Subject: Benchtop arm for moving microplates

We lease automated assay benches to laboratories, run them ourselves and send our own technicians when something stops. Loading plates by hand holds these benches up. We want a benchtop SCARA robot with a servo gripper that carries microplates between instruments, about 600 a year. It should be a middle-priced machine.

Plates are to ANSI/SLAS 1-2004, 127.76 x 85.48 x 14.35 mm, held by either pair of sides. The load is up to 0.5 kg. Decks stand 30 to 390 mm above the bench, in front of the robot and out to both sides, and the grip must reach 520 mm from the arm's first vertical axis. We need 500 mm/s at the tool, returns within 0.2 mm and 23 N of grip on each side.

Our benches have four M6 threads, 190.5 mm apart across and 152.4 mm front to back. The fixed part may cover 270 x 230 mm. A shelf limits the height to 760 mm, and two people must lift it in, so 22 kg at most. Supply is 230 V through a detachable lead, 365 W at most, with network, serial and stop connections.

People work beside it without a fence. A collision must stay under 60 N, its state must be visible across the room, and staff should teach it by leading it by hand. On a stop it slows under control, then loses drive power. If the mains fail, neither arm nor plate may drop. No cables may hang outside.

The room is dry; the arm is wiped, never washed, and runs sixteen hours a day. Our technicians must be able to change motors, supplies and anything that wears with hand tools.

We know you as a machining and assembly shop. Tooling has to stay small at this volume, and every robot will be put together by hand.

**Design reasoning**

**What the plates and the people ask**

A plate needs three positions and a heading, so four axes and a gripper are enough. From 500 mm/s I allow a ramp of 0.2 g: 0.5 / 1.96 = 0.26 s to stop. The worst structural case is the 60 N collision pressing down on a fingertip at full reach, on top of the arm's weight. I estimate 7.4 kg on the lift with a plate, of which about 5 kg is arm and load.

**Lift the whole arm, not the gripper**

A ram at the wrist loses on height. The arm would stand above the 390 mm deck and the ram would rise 360 mm over it: 750 mm before arm or gripper is counted, under a 760 mm shelf. A jointed arm with horizontal axes would hold itself up with its motors: 5 kg centred 0.27 m out is 13 N m at the shoulder, all day. With vertical axes the bearings carry that.

So a column, 685 mm high with its base and top, lifts a flat arm with links of 225 and 210 mm. The pads' middle lies 144 mm beyond the wrist. The elbow stops 12° short of straight, because its harness needs an end stop anyway. That leaves 577 mm of the 579 mm a straight arm would reach. The elbow changes sides by folding the forearm under the upper arm, with 2 mm between them.

**A column that stays shut in front**

One wide slot would open the supplies and belts to hands. Instead two webs pass either side of a fixed front cover, through slots about 16 mm wide. The column is a 6063 extrusion, so rail seat, chassis grooves and walls come from one die. The cover is held only at its ends, so two 5 x 11 mm ribs stiffen it.

The slots end in solid metal at 144 mm, 25 mm below the yoke at its lowest, which leaves room for a finger. A soft strip closes each slot from there to 180 mm. Behind the slots, an earthed partition shuts off the mains side and a shield covers the lift's belts.

Two size 15 blocks, 70 mm apart, run on one rail. The collision gives 60 N x 0.78 m = 47 N m and the weight about 24 N m. Over 70 mm that is 1.0 kN a block, against a rating of 11.4 kN. With the arm out to one side, 60 N x 0.61 m and 13 N m of weight push one block left and the other right: 50 / 0.07 = 0.7 kN a block, also well within the rating.

**Drives that a hand can push back**

High-ratio reducers would hide a collision from the motor current and resist a guiding hand. Toothed belts of 3.75:1 to 5:1 do neither.

- Lift: 0.32 N m x 4 on a drum of 11.1 mm radius, less belt losses, is 110 N. Weight and ramp need 7.4 x 9.81 x 1.2 = 87 N. Without the reduction the motor would give 29 N. The 0.8 N m brake holds 287 N.
- Shoulder: about 0.54 kg m² x 1.96 / 0.577 = 1.8 N m during ramps. The drive gives 1.55 N m rated and 4.7 peak.
- Elbow: about 0.75 N m, against 1.15 rated.
- Wrist: about 0.23 N m during ramps, against 0.2 rated and 0.6 peak.

The shoulder motor is 68 mm long and the shoulder housing 50 mm high, so the motor hangs in the carriage yoke inside the column. Its belt runs out through both slots, round the cover.

Shoulder and elbow share one joint: a hollow stainless shaft in two 71807 angular contact bearings, back to back with a 9 mm spacer. Their load lines lie 16 + 41 x tan 25° = 35 mm apart, in a stack only 23 mm high. The outer rings are bonded in, because the arm's moment travels round them and would work a loose ring.

**A grip that outlasts the power**

A pinion of 3.6 mm radius drives two racks, so the jaws move together. The motor's 0.144 N m gives 37 N over both jaws after losses. With the spring that makes about 28 N a finger.

The spring alone gives an estimated 9.3 N a finger. The plate's centre hangs 24 mm ahead of the pads' middle, almost under the front lands, which stand 0.25 mm proud to take about two thirds of the grip. At a friction of 0.8 they hold 2 x 0.8 x 6.2 = 9.9 N, against 4.9 N of load.

The fingers are 7075, 6 mm wide and 4 mm high. A 60 N push at the tip, 72.5 mm from the knee, gives 4,350 / 16 = 272 MPa, which 7075-T6, with a yield strength of about 500 MPa, stands and a softer 6061 would barely survive.

**What 600 a year allows**

The upper arm is 339 x 114 x 64 mm. Milled from solid it would start as a 6.7 kg block, so both links are sand cast in A356 with 4 mm walls and 1.5° draft, and milled at the joints. The lids are moulded ABS and the light band diffusing PC: flat shapes with 1° draft and small tools. Sheet parts are laser cut, mostly flat. Base, yoke, housings and jaws are milled 6061. Output pulleys are turned from toothed stock. Motors, rails, bearings, belts, supplies and slip ring are bought.

**Cables with no outside run**

Two flat cables, 2.3 mm thick, roll in a loop under the carriage at radii of 23.6 and 25.9 mm, ten thicknesses or more. Their cores run on through the slots and down the hollow shoulder shaft, through a still acetal bush that keeps them off its turning mouth. A slip ring feeds the gripper, so the wrist needs no stop.

A 48 V, 350 W supply feeds the motors and a 24 V, 100 W one the logic, both on a chassis in the column. After a stop the controller ramps down and sets the brake; timers cut the drive power 0.5 s after the stop opened.

**Putting it together and getting back in**

The lift drive goes onto the base first, then the column with rail and chassis. The carriage runs on from above, followed by belt, partition, shield, cover and top plate. The arm follows link by link, and the light band closes the shoulder. With the top plate off, cover and shield draw out upwards and open the lift. Slotted motor mounts, and a slotted idler arm for the lift's long belt, let belts be changed and tensioned with hand tools. A 3 mm pin through two holes restores each rotary joint's zero.

**Against the brief**

- Reach: met, 577 mm against 520; the shoulder turns 93° each way.
- Deck heights: met; the finger undersides travel from 18 to 432 mm, for decks at 30 to 390.
- Plates by either sides: met; the pads open from 77 to about 135 mm, for sides 85.48 and 127.76 mm apart.
- Payload without power: met by calculation at rest; the friction is to be tested. Missed in a descent, where the brake's 287 N loads the plate with 0.5 x 287 / 7.4 = 19 N: a buffer battery must first power the 0.26 s ramp, and then the motor until the brake has gripped, or the arm drops into it. The battery's voltage, charging and switching have to be worked out, and its place, as the chassis is full.
- Grip of 23 N: met, about 28 N.
- Tool speed of 500 mm/s: met by the drives; the lift's motor then turns at 4 x 0.5 / 0.0111 = 180 rad/s, and its rating gives 100 / 0.32 = 312.
- Return within 0.2 mm: to be tested.
- Height, footprint and bench threads: met, 685 mm of 760 and 235 x 200 mm of 270 x 230, on the given pattern.
- Mass: met by the model, 19 kg expected; battery, clamp and any added height must share the 3 kg left, and be weighed.
- Input of 365 W: to be tested. The supplies could deliver 450 W, so the controller holds the drives to 200 W: with the logic's full 100 W and an assumed efficiency of 85%, that is 300 / 0.85 = 353 W.
- Collision under 60 N: missed by the lift, and by shoulder and elbow close to their axes; not shown for the blow of the moving arm. At full reach the shoulder can push only 4.7 / 0.577 = 8 N, but the lift peaks at 330 N, downwards with the arm's 7.4 x 9.81 = 73 N on top, 403 N in all, and relies on current sensing. A second monitor, independent of the controller, must stop the lift short of 60 N; what it senses and how fast it acts have to be worked out. With the power cut the weight alone is more, so it has to be shown that the brake grips in time, and the speed near decks has to come from measured pinches. Nearer than 4.7 / 60 = 0.078 m to its axis the shoulder too can exceed 60 N, as can the elbow within 3.5 / 60 = 0.058 m of its own, and the blow of the moving arm comes on top of any steady push: a torque limit for pinches there, and the impact force, have to be worked out.
- Leading by hand, and a light band that shows across the room: to be tested.
- Controlled stop, connections, no outside cables: met in the design; the 0.26 s ramp ends before the power goes at 0.5 s.
- Mains failure: met for the arm while the belts are whole, and for the plate at rest if the friction proves right; missed for the plate in a descent. The brake sits on the motor, so the arm would fall if either of the lift's two belts broke. A spring-applied clamp on the carriage must then grip the rail, but only against falling, so that the arm can still be lifted off a hand; its trigger and delay have to be worked out, and it may cost some of the 75 mm left under the shelf.
- Sixteen hours a day: to be tested, on belts, flat cables and slip ring. Shoulder and wrist exceed their rated torque in ramps, so the motors' heat over a working cycle has to be worked out first.
- Repairs: met with hand tools, but not all in place. The bearings of joints and drum and the gripper's pinion are pressed or bonded and need a workshop, so we supply them ready-fitted in exchange units that technicians screw on: the housing with four M5 screws, each link with four M4, the lift drive with five M4 and the gripper motor with two M3. For the housing the carriage must first be drawn out of the column. Cover and supplies leave upwards, so the robot must come out from under the shelf. The lift's motor means lifting the column off its base, and the shoulder's belt means drawing the harness out of its shaft. Two screws of the upper arm's lid are reached only with the elbow at 88°, and a broken core means a new harness.
- Price and tooling: not costed; three extrusion dies, two casting patterns and the moulds for lids, light band and finger pads have to be set against 600 robots a year before release.

Above their strips the slots stay open, which suits the dry room and the wiping asked for, but no washing. The brake release button needs the 24 V supply, so the lift stays locked when the mains are off and could keep a hand pinned: the battery must feed the button. Whoever presses it must first hold the arm up, or its 73 N will sink on the hand. The button must not free the clamp, or the arm would fall freely if a belt has broken.

Battery, clamp and monitor are not in the model that follows yet; I hold its release for them.

design.py (build123d, millimetres) builds the pieces and their assembly, and ends with product, the parts list, where each made piece names the folder of its shop programs. Its other words: bodies: what moves as one, the first standing still; joins: how the copies of a body hold; joints: a tree, each at 0 in the pose drawn; holds_by: the pair that keeps a setting, or hand, or load; loose: taken away before the rest moves; stops: copies that meet at the end of a range; couples: gears, screws, belts and cables; springs: their two ends; cables: drawn only; order: each copy with the way it comes from, and how far; show: about six seconds of the product at work; stands: false if it is held, hung or bolted down; mounted: what a wall, door or bench holds; carries: the load of its use; yearly: how many are made in a year; spec: the ratings, loads, sizes and flows of such a product; drives: what moves each axis; tools: tool points with their payload. Part 1 of 4:

FILE: design.py
import functools
import math
from collections import namedtuple

from build123d import *

# The origin lies on the bench under the shoulder axis; the column stands behind it, at +y.

UP, DOWN, BACK, FRONT, RIGHT, LEFT = (0, 0, 1), (0, 0, -1), (0, 1, 0), (0, -1, 0), (1, 0, 0), (-1, 0, 0)
ON_FLOOR, HANGING = (Align.CENTER, Align.CENTER, Align.MIN), (Align.CENTER, Align.CENTER, Align.MAX)

# ---------------------------------------------------------------- screws, holes and patterns
PITCH = {2: 0.4, 2.5: 0.45, 3: 0.5, 4: 0.7, 5: 0.8, 6: 1}  # ISO 261 coarse
CLEARANCE = {2: 2.4, 2.5: 2.9, 3: 3.4, 4: 4.5, 5: 5.5}  # ISO 273 medium
COUNTERBORE = {2: 4.4, 3: 6.5, 4: 8, 5: 10}
KEY = {2: 1.5, 2.5: 2, 3: 2.5, 4: 3, 5: 4, 6: 5}  # ISO 4762 sockets
CAP_HEAD = {2: 3.8, 2.5: 4.5, 3: 5.5, 4: 7, 5: 8.5}
BUTTON_HEAD = {2.5: (4.7, 1.4, 1.5), 3: (5.7, 1.65, 2), 4: (7.6, 2.2, 2.5)}  # ISO 7380: diameter, height, socket
SUNK_HEAD = 2.24  # ISO 10642: head over thread diameter
DRILL_POINT = 140
REAM_STOCK, REAM_ROOM, SMALL_DOWEL = 0.2, 0.7, 2.5
LEAD_IN, TIGHT, SLIP = 0.5, 0.02, 0.02  # TIGHT comes off the holes that pins are pressed into, SLIP off shafts
SEAT_GRIP, SEAT_PLAY = 0.005, 0.01  # ISO 286: k5 under a bearing's turning inner ring, H7 round an outer ring whose load stands still
BOND_PLAY = 0.02  # for retaining compound, round an outer ring whose load turns with the arm
HEXAGON = {3: (5.5, 2, 2.4), 4: (7, 2.8, 3.2)}  # ISO 4017 and 4032: across flats, head, nut

Holes = namedtuple("Holes", "kind d depth points way through head sink", defaults=(False, 0, 0))


def drilled(d, depth, points, way, through=True):
    return Holes("drilled", d, depth, points, way, through)


def reamed(d, depth, points, way, through=False):
    return Holes("reamed", d, depth, points, way, through)


def tapped(d, depth, points, way, through=False):
    return Holes("tapped", d, depth, points, way, through)


def counterbored(screw, depth, points, way, sink, head=None):
    return Holes("counterbored", CLEARANCE[screw], depth, points, way, True, head or COUNTERBORE[screw], sink)


def countersunk(screw, depth, points, way):
    return Holes("countersunk", CLEARANCE[screw], depth, points, way, True, SUNK_HEAD * screw)


def flared(d, depth, points, way, lead_in=LEAD_IN):
    """Blind holes that find their dowels."""
    return Holes("countersunk", d, depth, points, way, False, d + 2 * lead_in)


def pilot_of(holes):
    """Diameter and full depth of the drill that starts these holes."""
    if holes.kind == "tapped":
        return round(holes.d - PITCH[holes.d], 2), holes.depth + 2 * PITCH[holes.d]
    if holes.kind == "reamed":
        return round(holes.d - REAM_STOCK, 1), holes.depth + REAM_ROOM
    return holes.d, holes.depth


def facing(points, way):
    """A place at each point, with its -z along the way that a drill or screw goes."""
    return [Plane(p, x_dir=(0, 1, 0) if way[0] else (1, 0, 0), z_dir=-Vector(way)).location for p in points]


def cut_holes(*groups):
    for holes in groups:
        r, (pilot, deep) = holes.d / 2, pilot_of(holes)
        mouth = {"counterbored": [(holes.head / 2, 0), (holes.head / 2, -holes.sink), (r, -holes.sink)], "countersunk": [(holes.head / 2, 0), (r, r - holes.head / 2)]}.get(holes.kind, [(r, 0)])
        if holes.through:
            end = [(0, -holes.depth)]
        else:
            end = [(pilot / 2, -holes.depth), (pilot / 2, -deep)] * (deep > holes.depth) + [(0, -deep - pilot / 2 / math.tan(math.radians(DRILL_POINT / 2)))]
        with Locations(*facing(holes.points, holes.way)):
            add(turned([(0, 0), *mouth, (r, -holes.depth), *end]), mode=Mode.SUBTRACT)


def turned(profile):
    """The solid that a closed (radius, z) profile sweeps about z."""
    with BuildPart() as part:
        with BuildSketch(Plane.XZ):
            with BuildLine():
                Polyline(*profile, close=True)
            make_face()
        revolve(axis=Axis.Z)
    return part.part


def polar(radius, angle, x=0, y=0):
    return x + radius * math.cos(math.radians(angle)), y + radius * math.sin(math.radians(angle))


def ring(diameter, count, start=0, x=0):
    return [polar(diameter / 2, start + 360 * k / count, x) for k in range(count)]


def level(points, z):
    return [(x, y, z) for x, y in points]


def both_x(*points):
    return [(side * x, y) for x, y in points for side in (-1, 1)]


def both_y(*points):
    return [(x, side * y) for x, y in points for side in (-1, 1)]


def span(x0, x1, y0, y1, radius=0, mode=Mode.ADD):
    """A rectangle in the sketch, by its edges."""
    with Locations(((x0 + x1) / 2, (y0 + y1) / 2)):
        RectangleRounded(abs(x1 - x0), abs(y1 - y0), radius, mode=mode) if radius else Rectangle(abs(x1 - x0), abs(y1 - y0), mode=mode)


def corners(sketch, *points):
    return [sketch.vertices().sort_by_distance((*p, 0))[0] for p in points]


def sharp(sketch):
    """The vertices at which an outline kinks."""
    ends = [(e @ t, e % t) for e in sketch.edges() for t in (0, 1)]
    ways = lambda v: [way for place, way in ends if (place - Vector(v)).length < 1e-4]
    return [v for v in sketch.vertices() if ways(v)[0].cross(ways(v)[-1]).length > 0.01]


def section_y(y):
    """The plane at y on which a sketch reads (x, z); it is extruded toward -y."""
    return Plane.XZ.offset(-y)


# ---------------------------------------------------------------- the pose
LIFT_Z = 386  # underside of the shoulder housing
LIFT_LOW, LIFT_HIGH = 179, 593  # at the buffers; the fingers work from 20 to 430 above the bench
SHOULDER_ANGLE, SHOULDER_LIMIT = -38, 93  # from straight ahead
ELBOW_ANGLE, ELBOW_LIMIT = 88, 12  # from straight; it folds through 180 to 348
WRIST_ANGLE, WRIST_LIMIT = -49, 970
GAP = 2  # between links
EDGE_R = 3

# ---------------------------------------------------------------- toothed belts
Teeth = namedtuple("Teeth", "name pitch land back groove tooth")  # half a groove, as three arcs, and half a belt's tooth: (from the middle, under the pulley's rim)
GT3 = Teeth("3GT", 3, 0.38, 0.8, ((1.16, 0), (0.99, 0.06), (0.9, 0.22), (0.8, 0.59), (0.61, 0.92), (0, 1.17)), ((0.96, 0), (0.79, 0.59), (0.35, 1.08)))  # the form for positioning: the tooth fills the groove's flanks
HTD5 = Teeth("HTD 5M", 5, 0.57, 1.2, ((1.95, 0), (1.68, 0.13), (1.56, 0.4), (1.5, 1), (1.17, 1.65), (0, 2.2)), ((1.55, 0), (0.6, 2.06)))  # ISO 13050; the arm's weight keeps the lift on one flank
Belt = namedtuple("Belt", "teeth width wheels groove")  # wheels: (x, y, teeth), anticlockwise; groove: angle of a groove of the first
BELT_SLACK = 1.5  # each motor slides so far either way


def pitch_radius(teeth, count):
    return count * teeth.pitch / (2 * math.pi)


def belt_arcs(teeth, wheels):
    """For each wheel its radius, the angles at which the belt arrives and leaves, and the length up to there; and the whole length."""
    radii = [pitch_radius(teeth, w[2]) for w in wheels]
    runs = []
    for a, b, ra, rb in zip(wheels, wheels[1:] + wheels[:1], radii, radii[1:] + radii[:1]):
        apart = math.dist(a[:2], b[:2])
        runs.append((math.atan2(b[1] - a[1], b[0] - a[0]) - math.acos((ra - rb) / apart), math.sqrt(apart**2 - (ra - rb) ** 2)))
    arcs, length = [], 0
    for k, radius in enumerate(radii):
        arrives = runs[k - 1][0]
        leaves = arrives + (runs[k][0] - arrives) % math.tau
        arcs.append((radius, arrives, leaves, length))
        length += radius * (leaves - arrives) + runs[k][1]
    return arcs, length


def taut(teeth, length, wheels_at, low, high):
    """The place, between low and high, at which a motor draws a belt of stock length taut."""
    rising = belt_arcs(teeth, wheels_at(high))[1] > belt_arcs(teeth, wheels_at(low))[1]
    for _ in range(40):
        middle = (low + high) / 2
        low, high = (middle, high) if (belt_arcs(teeth, wheels_at(middle))[1] < length) == rising else (low, middle)
    return low


def first_tooth(belt):
    radius, arrives, _, _ = belt_arcs(belt.teeth, belt.wheels)[0][0]
    return (math.radians(belt.groove) - arrives) * radius % belt.teeth.pitch


def meshing(belt, k):
    """The place of wheel k, turned so that its grooves take the belt's teeth."""
    radius, arrives, _, before = belt_arcs(belt.teeth, belt.wheels)[0][k]
    return Pos(*belt.wheels[k][:2]) * Rot(0, 0, math.degrees(arrives + (first_tooth(belt) - before) % belt.teeth.pitch / radius))


def make_belt(belt):
    t = belt.teeth
    arcs, length = belt_arcs(t, belt.wheels)

    def point(along, out):
        along %= length
        k = max(i for i, arc in enumerate(arcs) if arc[3] <= along)
        radius, arrives, leaves, before = arcs[k]
        angle = min(arrives + (along - before) / radius, leaves)
        run = along - before - radius * (angle - arrives)
        return polar(run, math.degrees(angle) + 90, *polar(radius + out, math.degrees(angle), *belt.wheels[k][:2]))

    tooth = [(-u, h) for u, h in t.tooth] + list(t.tooth[::-1])
    inside = [point(first_tooth(belt) + k * t.pitch + u, -t.land - h) for k in range(round(length / t.pitch)) for u, h in tooth]
    backs = [[polar(r + t.back, math.degrees(a), *w[:2]) for a in (a0, (a0 + a1) / 2, a1)] for w, (r, a0, a1, _) in zip(belt.wheels, arcs)]
    with BuildPart() as part:
        with BuildLine() as back:
            for arc, following in zip(backs, backs[1:] + backs[:1]):
                ThreePointArc(*arc)
                Line(arc[-1], following[0])
        extrude(Face(back.wire(), [Wire.make_polygon(inside)]).moved(Pos(0, 0, -belt.width / 2)), amount=belt.width, dir=UP)
    return part.part


def root_radius(teeth, count):
    return pitch_radius(teeth, count) - teeth.land - teeth.groove[-1][1]


def toothed_rim(teeth, count):
    """A groove lies on +x."""
    radius, half = pitch_radius(teeth, count), teeth.groove
    profile = [(-u, h) for u, h in half] + list(half[-2::-1]) + [(teeth.pitch / 2, 0)]
    points = [polar(radius - teeth.land - h, math.degrees((k * teeth.pitch + u) / radius)) for k in range(count) for u, h in profile]
    return Face(Wire([Edge.make_three_point_arc(*three) for three in zip(points[::2], points[1::2], points[2::2] + points[:1])]))


# ---------------------------------------------------------------- base and column
HEIGHT = 685
BASE_W, BASE_D, BASE_T, BASE_R, BASE_FRONT = 235, 200, 12.7, 6, 2
BEVEL = 2.5  # round the top of base and top plate
BENCH_HOLES = both_x((95.25, 25.3), (95.25, 177.7))  # 7.5 x 6 inches, for M6
TOP_T = 10
COLUMN_TOP = HEIGHT - TOP_T
COLUMN_FRONT, COLUMN_SHOULDER, COLUMN_BACK = 70, 183, 192
COLUMN_FLAT, COLUMN_HALF = 72.5, 91  # half widths at the faces and over the barrel sides
COLUMN_MIDDLE = (COLUMN_FRONT + COLUMN_SHOULDER) / 2
BARREL_R = ((COLUMN_MIDDLE - COLUMN_FRONT) ** 2 + (COLUMN_HALF - COLUMN_FLAT) ** 2) / (2 * (COLUMN_HALF - COLUMN_FLAT))
SIDE_WALL, FACE_WALL = 4, 4.5
T_SLOT_X, T_SLOT_W, T_SLOT_NECK, T_SLOT_LIP, T_SLOT_DEEP, T_SLOT_WALL = 55, 13, 7, 2.5, 8.5, 3
MOUTH, SLOT_EDGE, SLOT_BOTTOM = 32, 48, 180  # the column's lips reach to MOUTH, and are milled back to SLOT_EDGE for the slots
SLOT_FOOT, SLOT_R = 144, 3.2  # 25 mm under the carriage at its lowest, ISO 13854; from here to SLOT_BOTTOM a soft strip fills each slot
FILLER_T, FILLER_LAP, FILLER_PLAY = 2, 20, 0.4  # it is glued in a recess of the lip, and its free end folds away under a finger
PORTS, PORT_R = both_x((75, 86), (75, 166)), 5
COLUMN_DOWELS, COLUMN_DOWEL_IN = both_x((67, 185)), 9
SEAT_Y, SEAT_FROM, SEAT_TO, SEAT_STOCK = 184, -12, 31, 0.3  # rail seat
PIN_PAD_TO, PIN_PAD_DROP = 40, 0.5  # beside it the wall stays thick for the lift's tension pin
DATUM_W, DATUM_H = 4, 2.5  # the ribs that the lift's rail and its blocks are pushed against
CHASSIS_X, CHASSIS_T, CHASSIS_W, GROOVE_PLAY, GROOVE_DEEP = -79, 2, 69, 0.35, 3  # inner face of panel and chassis
WINDOW_W, WINDOW_TOP, WINDOW_R = CHASSIS_W - 2 * GROOVE_DEEP, 113, 4.5
Wall = namedtuple("Wall", "x t back")  # each slides down two grooves, and shuts one side of the column off from its slot
PARTITION, SHIELD = Wall(-47.3, 1, 175), Wall(56, 1.5, 180)
WING_END, WING_ANGLE, WALL_PLAY, WALL_RIB, WALL_ROOT = (64, 76), 45, 0.25, 2, 7  # their front edges turn outward, behind the lips
CABLE_GAP_Z, CABLE_GAP_L, CABLE_GAP_CUTTER = 449.5, 36, 32  # here the flat cables pass behind the partition
DRIVE_TOP = 112  # under this height the lift's drive lies across the column
COVER_PLAY, COVER_T, COVER_CROWN = 0.4, FACE_WALL, 1
COVER_HALF, COVER_BACK = MOUTH - COVER_PLAY, COLUMN_FRONT + COVER_T
RIB_X, RIB_W, RIB_H = 9, 5, 11  # with its two ribs the cover gives 1 mm to 75 N
COVER_ROOM = 3.5  # between the cover's back and the carriage
COVER_PINS = both_x((24.5, 72))
STOP_BAR_SCREWS = [(-22.5, 172), (41.5, 172)]

# ---------------------------------------------------------------- lift
Rail = namedtuple("Rail", "length width height waist pitch count screw hole head sink top gap block_w block_l steel_l along across thread deep")
LIFT_RAIL = Rail(580, 15, 15, 11, 60, 10, 4, 4.5, 7.5, 5.3, 28, 4.3, 34, 61.4, 39.4, 26, 26, 4, 5)  # profile rail, size 15
JAW_RAIL = Rail(120, 9, 6.5, 7.4, 20, 6, 3, 3.5, 6, 3.5, 10, 2, 20, 28.9, 18.9, 10, 15, 3, 3)  # miniature rail, size 9
RAIL_Z, RAIL_DATUM, BLOCK_DATUM = 360, LIFT_RAIL.width / 2, LIFT_RAIL.block_w / 2
BLOCK_Z = (12, -58)  # above the shoulder's underside, as are all heights on the carriage
PLATE_BACK, PLATE_T = SEAT_Y - LIFT_RAIL.top, 8
PLATE_FRONT = PLATE_BACK - PLATE_T
PLATE_HALF, PLATE_BOTTOM, PLATE_TOP, TONGUE_HALF = 45, -90, 27, 17
BUFFER_D, BUFFER_H, BUFFER_STUD, BUFFER_X = 15, 15, 5, 12
BUFFER_Y = PLATE_BACK - PLATE_T / 2
STOP_BAR_T = 5
TONGUE_TOP = COLUMN_TOP - STOP_BAR_T - BUFFER_H - LIFT_HIGH

Bearing = namedtuple("Bearing", "bore outside width shoulder lip")  # with the diameters that may touch each ring
B6900, B71804, B71807 = Bearing(10, 22, 6, 12, 19), Bearing(20, 32, 7, 23, 29), Bearing(35, 47, 7, 38, 44)
DRUM_FLOAT = 0.2  # of the bearing in the post
Motor = namedtuple("Motor", "size length shaft shaft_l pilot pilot_l circle screws thread key_z")
LIFT_MOTOR = Motor(40, 100, 8, 25, 30, 2.5, 46, 2, 4, 16)  # 40 mm servo flange, with its two holes tapped
SHOULDER_MOTOR = LIFT_MOTOR._replace(length=68)
ELBOW_MOTOR = Motor(60, 38, 8, 16.5, 22, 2, 34, 3, 3, 10.5)
WRIST_MOTOR = Motor(45, 18.5, 5, 11, 19, 1.5, 28, 3, 3, 0)
FLAT = 0.5  # depth of the flats under set screws
KEY_W, KEY_L, KEY_SEAT, KEYWAY = 3, 10, 1.8, 1.4  # JIS B 1301, as servo motors and stock pulleys have it at 8 mm, with its depths in shaft and hub
CROSS_PIN = 3  # ISO 8752
Pulley = namedtuple("Pulley", "teeth count face flange rim bore hub hub_l set_screw keyed", defaults=(0, False))  # one with a hub is cross-pinned
PINION = Pulley(GT3, 18, 11, 21, 1, 8, 0, 0, 3, True)
WRIST_PINION = Pulley(GT3, 16, 7, 18, 1, 5, 0, 0, 3)
REDUCTION_PULLEY = Pulley(GT3, 72, 11, 0, 0, 10, 22, 8)
DRUM = Pulley(HTD5, 14, 16, 27, 1.5, 12, 22, 9)
LIFT_IDLER = Pulley(HTD5, 16, 16, 30, 1.5, 16, 0, 0)
SHOULDER_IDLER = Pulley(GT3, 16, 10, 18, 1, 9, 0, 0)

LIFT_BELT_X, LIFT_BELT_L, LIFT_BELT_W, DRUM_Z = 37.5, 1265, 15, 49
DRUM_Y, IDLER_Y = (PLATE_FRONT - HTD5.back - pitch_radius(HTD5, wheel.count) for wheel in (DRUM, LIFT_IDLER))  # the rear run lies on the carriage plate
CLAMP_Z, CLAMP_TEETH, CLAMP_T, CLAMP_HEEL, CLAMP_SCREW_X, CLAMP_SCREW_PITCH = -51, 15, 10, 20.5, 25, 50  # seven teeth for each end of the belt


def lift_wheels(z):
    return [(DRUM_Y, DRUM_Z, DRUM.count), (IDLER_Y, z, LIFT_IDLER.count)]


IDLER_Z = taut(HTD5, LIFT_BELT_L, lift_wheels, RAIL_Z, COLUMN_TOP)
LIFT_BELT = Belt(HTD5, LIFT_BELT_W, lift_wheels(IDLER_Z), math.degrees((LIFT_Z + CLAMP_Z - DRUM_Z) % HTD5.pitch / pitch_radius(HTD5, DRUM.count)))
REDUCTION_X, REDUCTION_L, REDUCTION_WAY = 63, 255, 135


def reduction_wheels(apart):
    return [(DRUM_Y, DRUM_Z, REDUCTION_PULLEY.count), (*polar(apart, REDUCTION_WAY, DRUM_Y, DRUM_Z), PINION.count)]


REDUCTION_BELT = Belt(GT3, 9, reduction_wheels(taut(GT3, REDUCTION_L, reduction_wheels, 45, 70)), LIFT_BELT.groove)
LIFT_MOTOR_AT = REDUCTION_BELT.wheels[1][:2]
LIFT_MOTOR_SCREWS = [polar(LIFT_MOTOR.circle / 2, REDUCTION_WAY + turn, *LIFT_MOTOR_AT) for turn in (-90, 90)]
FOOT_SLOT = 1.5  # plate and post stand so deep in the base
FOOT_Z = BASE_T - FOOT_SLOT
DRIVE_PLATE_X, DRIVE_PLATE_T, DRIVE_PLATE_Y, DRIVE_PLATE_STEP = 48, 8, (75.5, 152), 120
POST_T, POST_Y, POST_TOP = 12, (116, 160), LIFT_LOW + PLATE_BOTTOM - BUFFER_H
POST_X, POST_RELIEF = BUFFER_X + POST_T / 2, 15  # its inner face; the corner is cut away for the motor's slide
DRIVE_FEET = [(DRIVE_PLATE_X + DRIVE_PLATE_T / 2, y) for y in (86, 114, 144)]
POST_FEET = [(BUFFER_X, y) for y in (122, 154)]
DRUM_SHAFT_END = 76
IDLER_ARM_X, IDLER_ARM_FOOT, IDLER_ARM_HALF, IDLER_FOOT_HALF, IDLER_SCREW_Z, IDLER_TRAVEL, IDLER_AXLE = (18.5, 27.5), 8, 11, 29, 21, 2, 8
IDLER_SCREWS = [(sum(IDLER_ARM_X) / 2, IDLER_Z + side * IDLER_SCREW_Z) for side in (-1, 1)]
TENSION_AT, TENSION_LUG, TENSION_PIN, TENSION_PIN_Z, TENSION_SCREW_L = (33, 178), (38, 172, 6), 6, IDLER_Z - 14, 20  # a screw in a lug of the idler's arm stands on a pin, and jacks the belt taut
FLAT_CABLE_X, FLAT_CABLE_W, FLAT_CABLE_T, FLAT_CABLES = -31, 16, 2.3, 2  # power and signals, one on the other
CABLE_CLAMP_PITCH, CABLE_CLAMP_L, CABLE_CLAMP_T, CABLE_CLAMP_W, CABLE_CHANNEL = 21, 26.5, 7.5, 10, FLAT_CABLES * FLAT_CABLE_T - 0.4
CARRIAGE_CLAMP_Z, COLUMN_CLAMP_Z, SADDLE_T = -80, 310, 10  # the saddle stands on the carriage plate's front, and opens the loop to ten thicknesses' radius
CABLE_CLAMP_X = [FLAT_CABLE_X + side * CABLE_CLAMP_PITCH / 2 for side in (-1, 1)]
EARTH_AT, COLUMN_EARTH_Z = (-40, 140), 30


def rail_holes(rail):
    return [(k - (rail.count - 1) / 2) * rail.pitch for k in range(rail.count)]


def column_outline():
    with BuildSketch() as outline:
        with BuildLine():
            Line((0, COLUMN_FRONT), (COLUMN_FLAT, COLUMN_FRONT))
            ThreePointArc((COLUMN_FLAT, COLUMN_FRONT), (COLUMN_HALF, COLUMN_MIDDLE), (COLUMN_FLAT, COLUMN_SHOULDER))
            Polyline((COLUMN_FLAT, COLUMN_SHOULDER), (COLUMN_FLAT, COLUMN_BACK), (0, COLUMN_BACK))
            mirror(about=Plane.YZ)
        make_face()
    return outline.sketch


def t_slots(radius):
    with BuildSketch() as slots:
        for x in (-T_SLOT_X, T_SLOT_X):
            span(x - T_SLOT_W / 2, x + T_SLOT_W / 2, COLUMN_BACK - T_SLOT_DEEP, COLUMN_BACK - T_SLOT_LIP, radius)
            span(x - T_SLOT_NECK / 2, x + T_SLOT_NECK / 2, COLUMN_BACK - T_SLOT_DEEP / 2, COLUMN_BACK + 1)
    return slots.sketch


def wall_line(wall):
    """The middle of a wall from above: its front edge, its knee and its rear edge."""
    x, y = WING_END
    return [(math.copysign(x, wall.x), y), (wall.x, y + (x - abs(wall.x)) / math.tan(math.radians(WING_ANGLE))), (wall.x, wall.back)]


def wall_edges(wall):
    """A place at its front and at its rear edge, with y running into the wall."""
    front, _, rear = wall_line(wall)
    return [Location(front, math.copysign(WING_ANGLE, wall.x)), Location(rear, 180)]


def wall_grooves(walls, rib=0, root=0):
    """The grooves that take the walls' edges, or with a rib and a root the forks round them."""
    with BuildSketch() as grooves:
        for wall in walls:
            half = wall.t / 2 + WALL_PLAY + rib
            with Locations(*wall_edges(wall)):
                span(-half, half, -GROOVE_PLAY - root, GROOVE_DEEP + (not rib), 0 if rib else 0.4)
    return grooves.sketch


def column_section(stock=0):
    with BuildSketch() as room:
        span(-COLUMN_HALF, COLUMN_HALF, COLUMN_FRONT + FACE_WALL, COLUMN_BACK - FACE_WALL)
        for side in (-1, 1):
            with Locations((side * (COLUMN_HALF - BARREL_R), COLUMN_MIDDLE)):
                Circle(BARREL_R - SIDE_WALL, mode=Mode.INTERSECT)
        for side in (-1, 1):
            span(side * (T_SLOT_X - T_SLOT_W / 2 - T_SLOT_WALL), side * COLUMN_HALF, COLUMN_BACK - T_SLOT_DEEP - T_SLOT_WALL, COLUMN_BACK, mode=Mode.SUBTRACT)
            span(CHASSIS_X + GROOVE_DEEP, -COLUMN_HALF, COLUMN_MIDDLE + side * WINDOW_W / 2, COLUMN_MIDDLE + side * (CHASSIS_W / 2 + GROOVE_DEEP), mode=Mode.SUBTRACT)
        with Locations(*PORTS):
            Circle(PORT_R, mode=Mode.SUBTRACT)
        span(SEAT_FROM, SEAT_TO, SEAT_Y - stock, COLUMN_BACK, mode=Mode.SUBTRACT)
        fillet(sharp(room), 1)
        span(0, PIN_PAD_TO, SEAT_Y + PIN_PAD_DROP, COLUMN_BACK, 1, mode=Mode.SUBTRACT)
        add(wall_grooves((PARTITION, SHIELD), WALL_RIB, WALL_ROOT), mode=Mode.SUBTRACT)
        fillet(sharp(room), 0.4)
        add(wall_grooves((PARTITION, SHIELD)))
        span(CHASSIS_X + GROOVE_PLAY, CHASSIS_X - CHASSIS_T - GROOVE_PLAY, COLUMN_MIDDLE - CHASSIS_W / 2 - GROOVE_PLAY, COLUMN_MIDDLE + CHASSIS_W / 2 + GROOVE_PLAY, 0.4)
        span(RAIL_DATUM - stock, RAIL_DATUM + DATUM_W + stock, SEAT_Y - DATUM_H, COLUMN_BACK, mode=Mode.SUBTRACT)
        span(-MOUTH, MOUTH, COLUMN_FRONT - 1, COLUMN_MIDDLE)
    with BuildSketch() as section:
        add(column_outline())
        fillet(sharp(section), 1)
        add(room.sketch, mode=Mode.SUBTRACT)
        add(t_slots(1), mode=Mode.SUBTRACT)
    return section.sketch


COLUMN_END_HOLES = [tapped(5, 14, level(PORTS, COLUMN_TOP), DOWN), tapped(5, 14, level(PORTS, BASE_T), UP), flared(4.1, 8, level(COLUMN_DOWELS, BASE_T), UP, 1)]
COLUMN_WALL_HOLES = [
    tapped(4, COLUMN_BACK - SEAT_Y, [(0, COLUMN_BACK, COLUMN_EARTH_Z), *[(0, COLUMN_BACK, RAIL_Z + z) for z in rail_holes(LIFT_RAIL)]], FRONT, True),
    tapped(5, COLUMN_BACK - SEAT_Y, [(x, COLUMN_BACK, z) for x, z in IDLER_SCREWS], FRONT, True),
    tapped(3, FACE_WALL, [(x, COLUMN_BACK, COLUMN_CLAMP_Z) for x in CABLE_CLAMP_X], FRONT, True),
    reamed(TENSION_PIN - TIGHT, COLUMN_BACK - SEAT_Y, [(TENSION_AT[0], COLUMN_BACK, TENSION_PIN_Z)], FRONT, True),
]


def window_outline():
    with BuildSketch() as window:
        span(COLUMN_MIDDLE - WINDOW_W / 2, COLUMN_MIDDLE + WINDOW_W / 2, -TOP_T, WINDOW_TOP, WINDOW_R)
    return window.sketch


def slot_outline(foot, top):
    """Across both slots, from the front."""
    with BuildSketch() as slots:
        span(-SLOT_EDGE, SLOT_EDGE, foot, top, SLOT_R)
    return slots.sketch


SLOTS, FILLER_RECESS = (SLOT_FOOT, HEIGHT), (SLOT_FOOT - FILLER_LAP, SLOT_BOTTOM)
CABLE_GAP_Y = (PARTITION.back - GROOVE_DEEP, COLUMN_BACK - T_SLOT_DEEP - T_SLOT_WALL)
CABLE_GAP_X = PARTITION.x - 2 * WALL_RIB + CABLE_GAP_CUTTER / 2


def make_column():
    with BuildPart() as column:
        extrude(Plane.XY.offset(BASE_T) * column_section(), amount=COLUMN_TOP - BASE_T, dir=UP)
        extrude(section_y(COLUMN_FRONT) * slot_outline(*SLOTS), amount=FACE_WALL, dir=BACK, mode=Mode.SUBTRACT)
        extrude(section_y(COLUMN_FRONT) * slot_outline(*FILLER_RECESS), amount=FILLER_T, dir=BACK, mode=Mode.SUBTRACT)
        extrude(Plane.YZ.offset(CHASSIS_X - CHASSIS_T / 2) * window_outline(), amount=COLUMN_HALF, dir=LEFT, mode=Mode.SUBTRACT)
        with BuildSketch(section_y(CABLE_GAP_Y[1])):
            with Locations((CABLE_GAP_X, CABLE_GAP_Z)):
                SlotCenterToCenter(CABLE_GAP_L, CABLE_GAP_CUTTER, rotation=90)
        extrude(amount=CABLE_GAP_Y[1] - CABLE_GAP_Y[0], mode=Mode.SUBTRACT)
        cut_holes(*COLUMN_END_HOLES, *COLUMN_WALL_HOLES)
    return column.part


def make_slot_filler():
    """x runs from the slot's outer edge toward the front cover, and y up."""
    with BuildPart() as filler:
        with BuildSketch() as outline:
            span(0, SLOT_EDGE - MOUTH, *FILLER_RECESS)
            span(0, FILLER_PLAY, SLOT_FOOT, SLOT_BOTTOM, mode=Mode.SUBTRACT)
            fillet(corners(outline, (0, FILLER_RECESS[0])), SLOT_R)
        extrude(amount=FILLER_T)
    return filler.part


BASE_HOLES = [
    Holes("counterbored", 6.8, BASE_T, level(BENCH_HOLES, BASE_T), DOWN, True, 11, 6.5),
    reamed(4 - TIGHT, COLUMN_DOWEL_IN, level(COLUMN_DOWELS, BASE_T), DOWN),
    reamed(SMALL_DOWEL - TIGHT, 5, level(COVER_PINS, BASE_T), DOWN),
    tapped(4, 8, level([EARTH_AT], BASE_T), DOWN),
    counterbored(5, BASE_T, level(PORTS, 0), UP, 5.7),
    counterbored(4, BASE_T, level(DRIVE_FEET + POST_FEET, 0), UP, 5.2),
]


def foot_slots():
    with BuildSketch() as slots:
        for (x, _), width, (y0, y1) in ((DRIVE_FEET[0], DRIVE_PLATE_T, DRIVE_PLATE_Y), (POST_FEET[0], POST_T, POST_Y)):
            span(x - width / 2 - 0.05, x + width / 2 + 0.05, y0 - 2.5, y1 + 2.5, 2.4)
    return slots.sketch


def base_outline():
    with BuildSketch() as outline:
        span(-BASE_W / 2, BASE_W / 2, BASE_FRONT, BASE_FRONT + BASE_D, BASE_R)
    return outline.sketch


def make_base_plate():
    with BuildPart() as base:
        extrude(base_outline(), amount=BASE_T)
        chamfer(base.edges().group_by(Axis.Z)[-1], BEVEL)
        extrude(Plane.XY.offset(FOOT_Z) * foot_slots(), amount=FOOT_SLOT, mode=Mode.SUBTRACT)
        chamfer(base.edges(Select.LAST).group_by(Axis.Z)[-1], LEAD_IN)
        cut_holes(*BASE_HOLES)
    return base.part


TOP_HOLES = [counterbored(5, TOP_T, level(PORTS, TOP_T), DOWN, 5.5), counterbored(2, TOP_T, level(COVER_PINS, TOP_T), DOWN, 6.5, 5), countersunk(4, TOP_T, level(STOP_BAR_SCREWS, TOP_T), DOWN)]


def cover_crown():
    """What the front cover stands proud of the column's face."""
    with BuildSketch() as crown:
        with BuildLine():
            ThreePointArc((-COVER_HALF, COLUMN_FRONT), (0, COLUMN_FRONT - COVER_CROWN), (COVER_HALF, COLUMN_FRONT))
            Line((COVER_HALF, COLUMN_FRONT), (-COVER_HALF, COLUMN_FRONT))
        make_face()
    return crown.sketch


def top_outline():
    with BuildSketch() as outline:
        add([column_outline(), cover_crown()])
    return outline.sketch


def make_top_plate():
    with BuildPart() as top:
        extrude(top_outline(), amount=TOP_T, dir=UP)
        chamfer(top.edges().group_by(Axis.Z)[-1], BEVEL)
        extrude(t_slots(2.2), amount=TOP_T, dir=UP, mode=Mode.SUBTRACT)
        cut_holes(*TOP_HOLES)
    return top.part


def cover_section():
    with BuildSketch() as section:
        add(cover_crown())
        span(-COVER_HALF, COVER_HALF, COLUMN_FRONT, COVER_BACK)
        for x in (-RIB_X, RIB_X):
            span(x - RIB_W / 2, x + RIB_W / 2, COVER_BACK, COVER_BACK + RIB_H)
        fillet([v for v in sharp(section) if abs(v.X) < COVER_HALF - 1], 1.5)
        fillet(sharp(section), 0.5)
    return section.sketch


COVER_HOLES = [tapped(2, 6, level(COVER_PINS, COLUMN_TOP), DOWN), flared(SMALL_DOWEL + 0.1, 6, level(COVER_PINS, BASE_T), UP)]


def make_front_cover():
    with BuildPart() as cover:
        extrude(Plane.XY.offset(BASE_T) * cover_section(), amount=COLUMN_TOP - BASE_T, dir=UP)
        with BuildSketch():  # the ribs end over the lift's motor
            span(-COVER_HALF, COVER_HALF, COVER_BACK, COVER_BACK + RIB_H)
        extrude(amount=DRIVE_TOP, mode=Mode.SUBTRACT)
        cut_holes(*COVER_HOLES)
    return cover.part


UPPER_BUFFER_AT = (0, BUFFER_Y)
STOP_BAR_HOLES = [tapped(4, STOP_BAR_T, level([*STOP_BAR_SCREWS, UPPER_BUFFER_AT], STOP_BAR_T), DOWN, True)]


def make_stop_bar():
    (x0, y), (x1, _), half = *STOP_BAR_SCREWS, 7
    with BuildPart() as bar:
        with BuildSketch() as outline:
            span(x0 - half, x1 + half, BUFFER_Y - half - 1, y - half)
            for x in (x0, x1):
                span(x - half, x + half, BUFFER_Y, y + half)
            fillet(outline.vertices(), 3)
        extrude(amount=STOP_BAR_T)
        cut_holes(*STOP_BAR_HOLES)
    return bar.part


def cut_bearing_seat(bearing, place, deep, through):
    """A seat with a lead-in, and its shoulder; the place's -z goes into the metal."""
    r = (bearing.outside + SEAT_PLAY) / 2
    with Locations(place):
        add(turned([(0, 0), (r + LEAD_IN, 0), (r, -LEAD_IN), (r, -deep), (bearing.lip / 2, -deep), (bearing.lip / 2, -through), (0, -through)]), mode=Mode.SUBTRACT)


def lift_motor_slots():
    with BuildSketch() as slots:
        for places, d in (([LIFT_MOTOR_AT], LIFT_MOTOR.pilot + 0.2), (LIFT_MOTOR_SCREWS, CLEARANCE[LIFT_MOTOR.thread])):
            with Locations(*places):
                SlotCenterToCenter(2 * BELT_SLACK, d, rotation=REDUCTION_WAY)
    return slots.sketch


def drive_plate_outline():
    (y0, y1), shelf = DRIVE_PLATE_Y, POST_TOP
    with BuildSketch() as outline:
        Polygon((y0, FOOT_Z), (y1, FOOT_Z), (y1, shelf), (DRIVE_PLATE_STEP, shelf), (DRIVE_PLATE_STEP, DRIVE_TOP), (y0, DRIVE_TOP), align=None)
        fillet(corners(outline, (y1, shelf), (DRIVE_PLATE_STEP, shelf)), 8)
        fillet(corners(outline, (DRIVE_PLATE_STEP, DRIVE_TOP), (y0, DRIVE_TOP)), 3)
    return outline.sketch


DRIVE_PLATE_HOLES = [tapped(4, 10, level(DRIVE_FEET, FOOT_Z), UP)]


def make_drive_plate():
    with BuildPart() as plate:
        extrude(Plane.YZ.offset(DRIVE_PLATE_X) * drive_plate_outline(), amount=DRIVE_PLATE_T, dir=RIGHT)
        extrude(Plane.YZ.offset(DRIVE_PLATE_X) * lift_motor_slots(), amount=DRIVE_PLATE_T, dir=RIGHT, mode=Mode.SUBTRACT)
        cut_bearing_seat(B6900, facing([(DRIVE_PLATE_X, DRUM_Y, DRUM_Z)], RIGHT)[0], B6900.width, DRIVE_PLATE_T)
        cut_holes(*DRIVE_PLATE_HOLES)
    return plate.part


POST_HOLES = [tapped(4, 10, level(POST_FEET, FOOT_Z), UP), tapped(4, 7, [(BUFFER_X, BUFFER_Y, POST_TOP)], DOWN)]


def post_outline():
    with BuildSketch() as outline:
        span(*POST_Y, FOOT_Z, POST_TOP)
        chamfer(corners(outline, (POST_Y[0], POST_TOP)), POST_RELIEF)
    return outline.sketch


def make_bearing_post():
    with BuildPart() as post:
        extrude(Plane.YZ.offset(POST_X) * post_outline(), amount=POST_T, dir=LEFT)
        cut_bearing_seat(B6900, facing([(POST_X, DRUM_Y, DRUM_Z)], LEFT)[0], B6900.width + DRUM_FLOAT, POST_T)
        cut_holes(*POST_HOLES)
    return post.part


def hub_z(pulley):
    """The middle of its hub, from the middle of the teeth."""
    return -(pulley.face / 2 + pulley.rim + pulley.hub_l / 2)


DRUM_SEATS = [  # diameter, from and to: bearing, drum, bearing, reduction pulley
    (B6900.bore + SEAT_GRIP, POST_X - B6900.width, POST_X), (DRUM.bore - SLIP, POST_X, DRIVE_PLATE_X),
    (B6900.bore + SEAT_GRIP, DRIVE_PLATE_X, DRIVE_PLATE_X + DRIVE_PLATE_T - 1), (REDUCTION_PULLEY.bore - SLIP, DRIVE_PLATE_X + DRIVE_PLATE_T, DRUM_SHAFT_END),
]
DRUM_SHAFT = [(d / 2, x) for d, *ends in DRUM_SEATS for x in ends]
DRUM_SHAFT_HOLES = [drilled(CROSS_PIN, wheel.bore, [(wheel.bore / 2, 0, z)], LEFT) for wheel, z in ((DRUM, LIFT_BELT_X + hub_z(DRUM)), (REDUCTION_PULLEY, REDUCTION_X - hub_z(REDUCTION_PULLEY)))]


def broken(side, size=LEAD_IN):
    """One side of a turned piece, as (radius, z) from end to end, with a lead-in chamfer at both ends; a negative size is for a bore."""
    (r0, z0), (r1, z1) = side[0], side[-1]
    step = math.copysign(size, z1 - z0)
    return [(r0 - size, z0), (r0, z0 + step), *side[1:-1], (r1, z1 - step), (r1 - size, z1)]


def make_drum_shaft():
    with BuildPart() as shaft:
        add(turned([(0, DRUM_SHAFT[0][1]), *broken(DRUM_SHAFT), (0, DRUM_SHAFT_END)]))
        cut_holes(*DRUM_SHAFT_HOLES)
    return shaft.part


IDLER_ARM_HOLES = [tapped(6, IDLER_ARM_X[1] - IDLER_ARM_X[0], [(IDLER_ARM_X[1], IDLER_Y, 0)], LEFT, True), tapped(4, 2 * TENSION_LUG[2], [(*TENSION_AT, TENSION_LUG[2])], DOWN, True)]


def idler_arm_outline():
    with BuildSketch() as outline:
        span(IDLER_Y, SEAT_Y, -IDLER_ARM_HALF, IDLER_ARM_HALF)
        span(SEAT_Y - IDLER_ARM_FOOT, SEAT_Y, -IDLER_FOOT_HALF, IDLER_FOOT_HALF)
        fillet(corners(outline, *both_y((SEAT_Y - IDLER_ARM_FOOT, IDLER_ARM_HALF))), 3.5)
        with Locations((IDLER_Y, 0)):
            Circle(IDLER_ARM_HALF)
    return outline.sketch


def tension_lug():
    with BuildSketch() as lug:
        span(TENSION_LUG[1], SEAT_Y, -TENSION_LUG[2], TENSION_LUG[2])
    return lug.sketch


def idler_arm_slots():
    with BuildSketch() as slots:
        with Locations(*[(x, z - IDLER_Z) for x, z in IDLER_SCREWS]):
            SlotCenterToCenter(2 * IDLER_TRAVEL, CLEARANCE[5], rotation=90)
    return slots.sketch


def make_idler_arm():
    with BuildPart() as arm:
        extrude(Plane.YZ.offset(IDLER_ARM_X[0]) * idler_arm_outline(), amount=IDLER_ARM_X[1] - IDLER_ARM_X[0], dir=RIGHT)
        extrude(Plane.YZ.offset(IDLER_ARM_X[1]) * tension_lug(), amount=TENSION_LUG[0] - IDLER_ARM_X[1], dir=RIGHT)
        extrude(section_y(SEAT_Y) * idler_arm_slots(), amount=IDLER_ARM_FOOT, dir=FRONT, mode=Mode.SUBTRACT)
        cut_holes(*IDLER_ARM_HOLES)
    return arm.part


# ---------------------------------------------------------------- connector panel and supplies; places are (y, z)
PANEL_FACE, PANEL_TOP = CHASSIS_X - CHASSIS_T, 125
Snap = namedtuple("Snap", "at w h cut_w cut_h proud deep")
INLET = Snap((111, 34), 31, 36, 27.5, 32, 3, 24)  # IEC 60320 C14 with fuse drawer
MAINS_SWITCH = Snap((103, 64), 15, 21, 13, 19.2, 2, 12.5)
NETWORK_SOCKET = Snap((121, 64.5), 16.5, 21, 14.8, 19.3, 2, 22)  # RJ45 keystone cut-out
STOP_SOCKET = Snap((134.5, 41.5), 8.5, 31, 6.5, 28, 13, 14)
Dsub = namedtuple("Dsub", "at screws nose rear")
SERIAL_SOCKET, IO_SOCKET = Dsub((150, 91), 25, 16.3, 19.3), Dsub((150, 42.5), 47, 38.4, 41.3)  # IEC 60807 shells E and B, mounted from the front
DSUB_W, DSUB_NOSE_W, DSUB_REAR_W, DSUB_FLANGE, DSUB_ROOM = 12.5, 7.9, 10.7, 1, (0.7, 1.2)  # cut-outs 11.4 x 20.5 and 11.4 x 42.5
DSUB_SCREWS = [(s.at[0], s.at[1] + side * s.screws / 2) for s in (SERIAL_SOCKET, IO_SOCKET) for side in (-1, 1)]
Supply = namedtuple("Supply", "z length width height screws")
MOTOR_SUPPLY, LOGIC_SUPPLY = Supply(248, 220, 62, 31, 170), Supply(606, 130, 55, 30, 90)
SUPPLY_SCREWS = [(COLUMN_MIDDLE + u * 15, s.z + v * s.screws / 2) for s in (MOTOR_SUPPLY, LOGIC_SUPPLY) for u in (-1, 1) for v in (-1, 1)]
BOARD_T, BOARD_HOLE, SOCKET_PEG = 1.6, 3.2, 3
FLAT_PEG_X, FLAT_PEGS, FLAT_PLUG_L = 1.7, {24: 28.7, 10: 7.7, 8: 4.7}, 14  # right-angled Micro-Fit 3.0: its pegs' place, their pitch by the poles, and its plug
POWER_BOARD, POWER_BOARD_Z, POWER_BOARD_UP = (60, 165), CABLE_GAP_Z, 4  # its relays, 25 high, clear the partition
POWER_BOARD_HOLES = [*both_y(*both_x((26, 78.5))), (-5.5, -2)]  # the fifth takes the push on cell and plugs
POWER_SOCKETS = {"48 V": (-14, -76), "24 V": (-14, 76), "stop": (26, -66), "serial": (26, -54), "io": (26, -40), "network": (20, -40), "arm": (7, -2), "lift motor": (7, 30)}
CELL_AT, CELL_PEG, CELL_PEGS = (-20, -8), 2.64, (6, 23.24)  # a holder for an AA cell
FLAT_POWER_SOCKETS = {"arm": 24, "lift motor": 10}  # their plugs lie on the board, out of the carriage's way
STANDOFF_D, STUD_D = 4.2, 4
PANEL_EARTH, CHASSIS_EARTH = ((COLUMN_MIDDLE + 10, PANEL_TOP + side * 6.5) for side in (-1, 1))  # behind the column's wall
CHASSIS_END_PLAY = 0.2
PARTITION_EARTH, PARTITION_LEG, BEND_R = (104, 666), 12, PARTITION.t  # it stands on two legs, astride the lift's motor
VENTS, VENT = [(139 + 6 * k, 645) for k in range(5)], (3, 36)  # air comes in between the legs, and leaves here
FIN_X, FIN_Y, FIN_T = 31, 115, 2  # before the lift's belt


def make_connector_panel():
    with BuildPart() as panel:
        with BuildSketch(Plane.YZ.offset(PANEL_FACE)):
            span(COLUMN_MIDDLE - CHASSIS_W / 2, COLUMN_MIDDLE + CHASSIS_W / 2, BASE_T, PANEL_TOP, 1)
            for part in (INLET, MAINS_SWITCH, NETWORK_SOCKET, STOP_SOCKET):
                with Locations(part.at):
                    Rectangle(part.cut_w, part.cut_h, mode=Mode.SUBTRACT)
            for socket in (SERIAL_SOCKET, IO_SOCKET):
                with Locations(socket.at):
                    RectangleRounded(DSUB_REAR_W + DSUB_ROOM[0], socket.rear + DSUB_ROOM[1], 2, mode=Mode.SUBTRACT)
                    SlotCenterToCenter(socket.screws, CLEARANCE[3], rotation=90, mode=Mode.SUBTRACT)
            with Locations(PANEL_EARTH):
                Circle(STUD_D / 2, mode=Mode.SUBTRACT)
        extrude(amount=CHASSIS_T)
    return panel.part


def make_supply_chassis():
    with BuildPart() as chassis:
        with BuildSketch(Plane.YZ.offset(PANEL_FACE)):
            span(COLUMN_MIDDLE - CHASSIS_W / 2, COLUMN_MIDDLE + CHASSIS_W / 2, PANEL_TOP, COLUMN_TOP - CHASSIS_END_PLAY, 1)
            with Locations(*SUPPLY_SCREWS):
                Circle(CLEARANCE[3] / 2, mode=Mode.SUBTRACT)
            with Locations(*[(COLUMN_MIDDLE + u, POWER_BOARD_Z + v) for u, v in POWER_BOARD_HOLES]):
                Circle(STANDOFF_D / 2, mode=Mode.SUBTRACT)
            with Locations(CHASSIS_EARTH):
                Circle(STUD_D / 2, mode=Mode.SUBTRACT)
        extrude(amount=CHASSIS_T)
    return chassis.part


def wall_section(wall):
    with BuildSketch() as section:
        with BuildLine():
            FilletPolyline(*wall_line(wall), radius=BEND_R + wall.t / 2)
        trace(line_width=wall.t)
    return section.sketch


def make_partition():  # between the left slot and all that carries mains
    with BuildPart() as partition:
        extrude(Plane.XY.offset(BASE_T) * wall_section(PARTITION), amount=COLUMN_TOP - CHASSIS_END_PLAY - BASE_T, dir=UP)
        with BuildSketch():
            add(wall_section(PARTITION))
            with Locations(*wall_edges(PARTITION)):
                Rectangle(PARTITION_LEG, 2 * PARTITION_LEG, mode=Mode.SUBTRACT)
        extrude(amount=DRIVE_TOP, dir=UP, mode=Mode.SUBTRACT)
        with BuildSketch(Plane.YZ.offset(PARTITION.x)):
            with Locations(*VENTS):
                SlotOverall(VENT[1], VENT[0], rotation=90)
            with Locations(PARTITION_EARTH):
                Circle(STUD_D / 2)
        extrude(amount=PARTITION.t, both=True, mode=Mode.SUBTRACT)
    return partition.part


def shield_section():
    with BuildSketch() as section:
        add(wall_section(SHIELD))
        span(FIN_X, SHIELD.x, FIN_Y, FIN_Y + FIN_T)
        fillet(sharp(section), 0.5)
    return section.sketch


SHIELD_ENDS = (DRIVE_TOP, COLUMN_TOP - CHASSIS_END_PLAY)

def make_belt_shield():  # between the right slot and the lift's belts; it stands on the drive plate
    with BuildPart() as shield:
        extrude(Plane.XY.offset(SHIELD_ENDS[0]) * shield_section(), amount=SHIELD_ENDS[1] - SHIELD_ENDS[0], dir=UP)
    return shield.part


def make_board(outline, holes, pegs=()):
    with BuildPart() as board:
        with BuildSketch():
            add(outline)
            with Locations(*holes):
                Circle(BOARD_HOLE / 2, mode=Mode.SUBTRACT)
            if pegs:
                with Locations(*pegs):
                    Circle(SOCKET_PEG / 2, mode=Mode.SUBTRACT)
        extrude(amount=BOARD_T)
    return board.part


def socket_pegs(places, flat, toward):
    """Of the right-angled sockets, whose plugs come from +x or -x."""
    return [(places[name][0] + toward * FLAT_PEG_X, places[name][1] + side * FLAT_PEGS[poles] / 2) for name, poles in flat.items() for side in (-1, 1)]


def make_power_board():
    with BuildSketch() as outline:
        RectangleRounded(*POWER_BOARD, 2)
        with Locations(*[Vector(CELL_AT) + side * Vector(CELL_PEGS) for side in (-1, 1)]):
            Circle(CELL_PEG / 2, mode=Mode.SUBTRACT)
    return make_board(outline.sketch, POWER_BOARD_HOLES, socket_pegs(POWER_SOCKETS, FLAT_POWER_SOCKETS, 1))


# ---------------------------------------------------------------- rotary joints; heights are above the underside of the housing
Joint = namedtuple("Joint", "bearing flange flange_t spigot spigot_l bore seat_z spacer flange_circle flange_screw top_circle top_screw tops boss ring_t ring_circle web_z web_t")
ARM_JOINT = Joint(B71807, 54, 6, 32, 4, 22, 8, 9, 45, 4, 30, 2.5, 4, 65, 3, 56, 35, 4)
WRIST_JOINT = Joint(B71804, 40, 4, 16, 3, 10, 5, 0, 31, 3, 15, 2.5, 3, 46, 1.5, 39, 23, 3)
FLANGE_ROOM, JOINT_DOWEL, DOWEL_IN, SPACER_PLAY, PILOT_PLAY = 1, 3, 4, 0.1, 0.04
SHAFT_SHORT = 0.2  # of the pulley's web, so that the pulley's screws clamp the inner rings, and so preload the pair
RING_NIP = 0.4  # the outer rings stand so far out of their boss, more than two bearings fall short (0.24): the clamp ring bears on them alone
MOUTH_R = 1  # of the pulleys' bores, where cables go in
DATUM_PIN, ARM_DATUM_R, WRIST_DATUM_R = 3, 36, 27  # a pin through two holes finds each joint's zero again: shoulder and wrist straight, elbow folded
SLIP_RING_D, SLIP_RING_L, SLIP_ROTOR_D, SLIP_SLEEVE_L = 8.5, 18, 6, 6  # its rotor floats in a soft sleeve, which only takes it along
Output = namedtuple("Output", "joint count belt_z belt_w skirt")
SHOULDER_PULLEY, ELBOW_PULLEY, WRIST_PULLEY = Output(ARM_JOINT, 90, 33.5, 9, 69), Output(ARM_JOINT, 80, 12, 9, 69), Output(WRIST_JOINT, 60, 9.5, 6, 50)


def stack_top(joint):
    return joint.seat_z + 2 * joint.bearing.width + joint.spacer


def boss_top(joint):
    return stack_top(joint) - RING_NIP


def shaft_top(joint):
    return joint.web_z - SHAFT_SHORT


def flange_screws(joint, x=0):
    return ring(joint.flange_circle, 4, 45, x)


def flange_dowel(joint):
    return [(-joint.flange_circle / 2, 0)]


def ring_screws(joint, x=0):
    return ring(joint.ring_circle, joint.tops, 360 / joint.tops / 2, x)


def top_screws(joint):
    return ring(joint.top_circle, joint.tops)


def top_dowel(joint):
    return [polar(joint.top_circle / 2, 180 / joint.tops)]


def shaft_outside(joint):
    b, top, seat = joint.bearing, joint.flange_t - GAP, (joint.bearing.bore + SEAT_GRIP) / 2
    return broken([(joint.spigot / 2 - PILOT_PLAY / 2, -GAP - joint.spigot_l), (joint.spigot / 2 - PILOT_PLAY / 2, -GAP), (joint.flange / 2, -GAP), (joint.flange / 2, top), (b.shoulder / 2, top), (b.shoulder / 2, joint.seat_z), (seat, joint.seat_z), (seat, shaft_top(joint))])


def shaft_inside(joint):
    return broken([(joint.bore / 2, shaft_top(joint)), (joint.bore / 2, -GAP - joint.spigot_l)], -LEAD_IN)


def shaft_holes(joint):
    flange = [tapped(joint.flange_screw, joint.flange_t, level(flange_screws(joint), -GAP), UP, True), reamed(JOINT_DOWEL - TIGHT, DOWEL_IN, level(flange_dowel(joint), -GAP), UP, joint.flange_t == DOWEL_IN)]
    return flange + [tapped(joint.top_screw, 7, level(top_screws(joint), shaft_top(joint)), DOWN), reamed(SMALL_DOWEL - TIGHT, 5, level(top_dowel(joint), shaft_top(joint)), DOWN)]


def make_shaft(joint):
    with BuildPart() as shaft:
        add(turned(shaft_outside(joint) + shaft_inside(joint)))
        cut_holes(*shaft_holes(joint))
    return shaft.part


def make_joint_shaft():
    return make_shaft(ARM_JOINT)


def make_wrist_shaft():
    return make_shaft(WRIST_JOINT)


def make_tube(bore, outside, length):
    with BuildPart() as tube:
        with BuildSketch():
            Circle(outside / 2)
            Circle(bore / 2, mode=Mode.SUBTRACT)
        extrude(amount=length)
    return tube.part


INNER_SPACER = (B71807.bore + SPACER_PLAY, B71807.shoulder, ARM_JOINT.spacer)  # the two are ground to one length, which keeps the preload that the bearings are matched for
OUTER_SPACER = (B71807.lip, B71807.outside - SPACER_PLAY, ARM_JOINT.spacer)


def make_inner_spacer():
    return make_tube(*INNER_SPACER)


def make_outer_spacer():
    return make_tube(*OUTER_SPACER)


CLAMP_RING_HOLES = [countersunk(3, ARM_JOINT.ring_t, level(ring_screws(ARM_JOINT), ARM_JOINT.ring_t), DOWN)]


def make_clamp_ring():
    with BuildPart() as clamp:
        add(make_tube(B71807.lip, ARM_JOINT.boss, ARM_JOINT.ring_t))
        cut_holes(*CLAMP_RING_HOLES)
    return clamp.part


def make_wrist_clamp_ring():
    with BuildPart() as clamp:
        add(make_tube(B71804.lip, WRIST_JOINT.boss, WRIST_JOINT.ring_t))
        cut_holes(drilled(CLEARANCE[3], WRIST_JOINT.ring_t, level(ring_screws(WRIST_JOINT), 0), UP))
    return clamp.part


def pulley_face(pulley):
    """Lower and upper edge of the teeth."""
    half = pulley.belt_w / 2 + (1 if pulley.belt_w > 6 else 0.5)
    return pulley.belt_z - half, pulley.belt_z + half


def pulley_outside(pulley):
    """From the skirt's end to the top; above the belt the teeth are turned away."""
    (low, high), top = pulley_face(pulley), pulley.joint.web_z + pulley.joint.web_t
    rim, body = pitch_radius(GT3, pulley.count) - GT3.land, math.floor(2 * root_radius(GT3, pulley.count) - 0.6) / 2
    return [(rim, low), (rim, high)] + [(body, high), (body, top)] * (top > high)


def pulley_inside(pulley):
    """From the top, through the pilot and round the nose that bears on the inner ring, to the skirt's end."""
    j = pulley.joint
    pilot, nose = j.bearing.bore / 2 + PILOT_PLAY / 2, stack_top(j)
    return [(j.bore / 2, j.web_z + j.web_t), (j.bore / 2, j.web_z), (pilot, j.web_z), (pilot, nose), (j.bearing.shoulder / 2, nose), (j.bearing.shoulder / 2, j.web_z), (pulley.skirt / 2, j.web_z), (pulley.skirt / 2, pulley_face(pulley)[0])]


def pulley_holes(pulley):
    j = pulley.joint
    top = j.web_z + j.web_t
    screws = countersunk(j.top_screw, j.web_t, level(top_screws(j), top), DOWN) if j is ARM_JOINT else drilled(CLEARANCE[j.top_screw], j.web_t, level(top_screws(j), top), DOWN)
    return [screws, drilled(SMALL_DOWEL + 0.1, j.web_t, level(top_dowel(j), top), DOWN)]


def make_output_pulley(pulley):
    (low, high), inside = pulley_face(pulley), pulley_inside(pulley)
    with BuildPart() as part:
        extrude(toothed_rim(GT3, pulley.count).moved(Pos(0, 0, low)), amount=high - low, dir=UP)
        for body, top in pulley_outside(pulley)[3:]:
            with Locations((0, 0, high)):
                Cylinder(body, top - high, align=ON_FLOOR)
        add(turned([(0, inside[0][1]), *inside, (0, low)]), mode=Mode.SUBTRACT)
        if pulley.joint is ARM_JOINT:
            fillet(part.edges().group_by(Axis.Z)[-1].filter_by(GeomType.CIRCLE).filter_by(lambda e: e.is_closed).sort_by(SortBy.RADIUS)[0], MOUTH_R)
        cut_holes(*pulley_holes(pulley))
    return part.part


def make_shoulder_pulley():
    return make_output_pulley(SHOULDER_PULLEY)


def make_elbow_pulley():
    return make_output_pulley(ELBOW_PULLEY)


def make_wrist_pulley():
    return make_output_pulley(WRIST_PULLEY)


def flange_recess(joint):
    """Radius and depth of the room for the shaft's flange."""
    return joint.flange / 2 + FLANGE_ROOM, joint.flange_t - GAP + FLANGE_ROOM


def boss_holes(joint, x=0):
    return tapped(3, 8, level(ring_screws(joint, x), boss_top(joint)), DOWN)


def cut_joint_bore(joint, x=0):
    b, top, (recess, deep), seat = joint.bearing, boss_top(joint), flange_recess(joint), (joint.bearing.outside + BOND_PLAY) / 2
    with Locations((x, 0)):
        add(turned([(0, 0), (recess, 0), (recess, deep), (b.lip / 2, deep), (b.lip / 2, joint.seat_z), (seat, joint.seat_z), (seat, top - LEAD_IN), (seat + LEAD_IN, top), (0, top)]), mode=Mode.SUBTRACT)


def deck_holes(joint, top, thick):
    """What a link needs to hang on a shaft's flange, besides the pilot bore."""
    return [drilled(CLEARANCE[joint.flange_screw], thick, level(flange_screws(joint), top), DOWN), drilled(JOINT_DOWEL + 0.1, thick, level(flange_dowel(joint), top), DOWN)]


def cut_pilot_bore(joint, top, thick):
    r = joint.spigot / 2
    add(turned([(0, top), (r + LEAD_IN, top), (r, top - LEAD_IN), (r, top - thick), (0, top - thick)]), mode=Mode.SUBTRACT)


# ---------------------------------------------------------------- carriage and shoulder
SHOULDER_R, SHOULDER_BACK, SHOULDER_H, SHOULDER_WALL = 55, 68, 50, 4
HOLLOW_HALF, HOLLOW_DEEP = 36, 1.5  # the back follows the cover's crown, 2.5 mm from it
BAND_H, BAND_W, BAND_WALL, CAP_T, CAP_PLAY = 6, 6, 2.4, 1, 0.2
BAND_SCREWS, BAND_BOSS, BAND_SINK = [(0, -49.5), *both_x((49, 62))], 4, 2.5
WEB_X, WEB_Z, WEB_SEAT = (34, 44), (6, 27), 1.5
YOKE_BAR, YOKE_STEM, YOKE_BOTTOM, YOKE_DECK, YOKE_POCKET = (COVER_BACK + COVER_ROOM, 94), 29, -10, 10, 21.5
RIB_WAY = (RIB_X + RIB_W / 2 + COVER_ROOM, YOKE_BAR[0] + RIB_H)  # half width and end of the notch for the cover's ribs
YOKE_TOP = WEB_Z[1]
WEB_SCREWS = both_x(*[(sum(WEB_X) / 2, z) for z in (11.5, 21.5)])
STEM_SCREWS = both_x((25, -4), (25, 21))
SHOULDER_IDLERS, SHOULDER_BELT_L = both_x((26, 87)), 429
LAMP_RIM, LAMP_PLAY, LAMP_W, LAMP_NOSE, LAMP_SOCKET = 1.8, 0.2, 8, 7, (0, -42)  # the lamp board is a horseshoe in a rebate under the band, wider at the front
LAMP_Z, LED_R = SHOULDER_H - BOARD_T, SHOULDER_R - BAND_WALL - 2  # its diodes stand in the band's hollow, under the rim that shows
BELT_WAY = 45  # half width of the openings behind
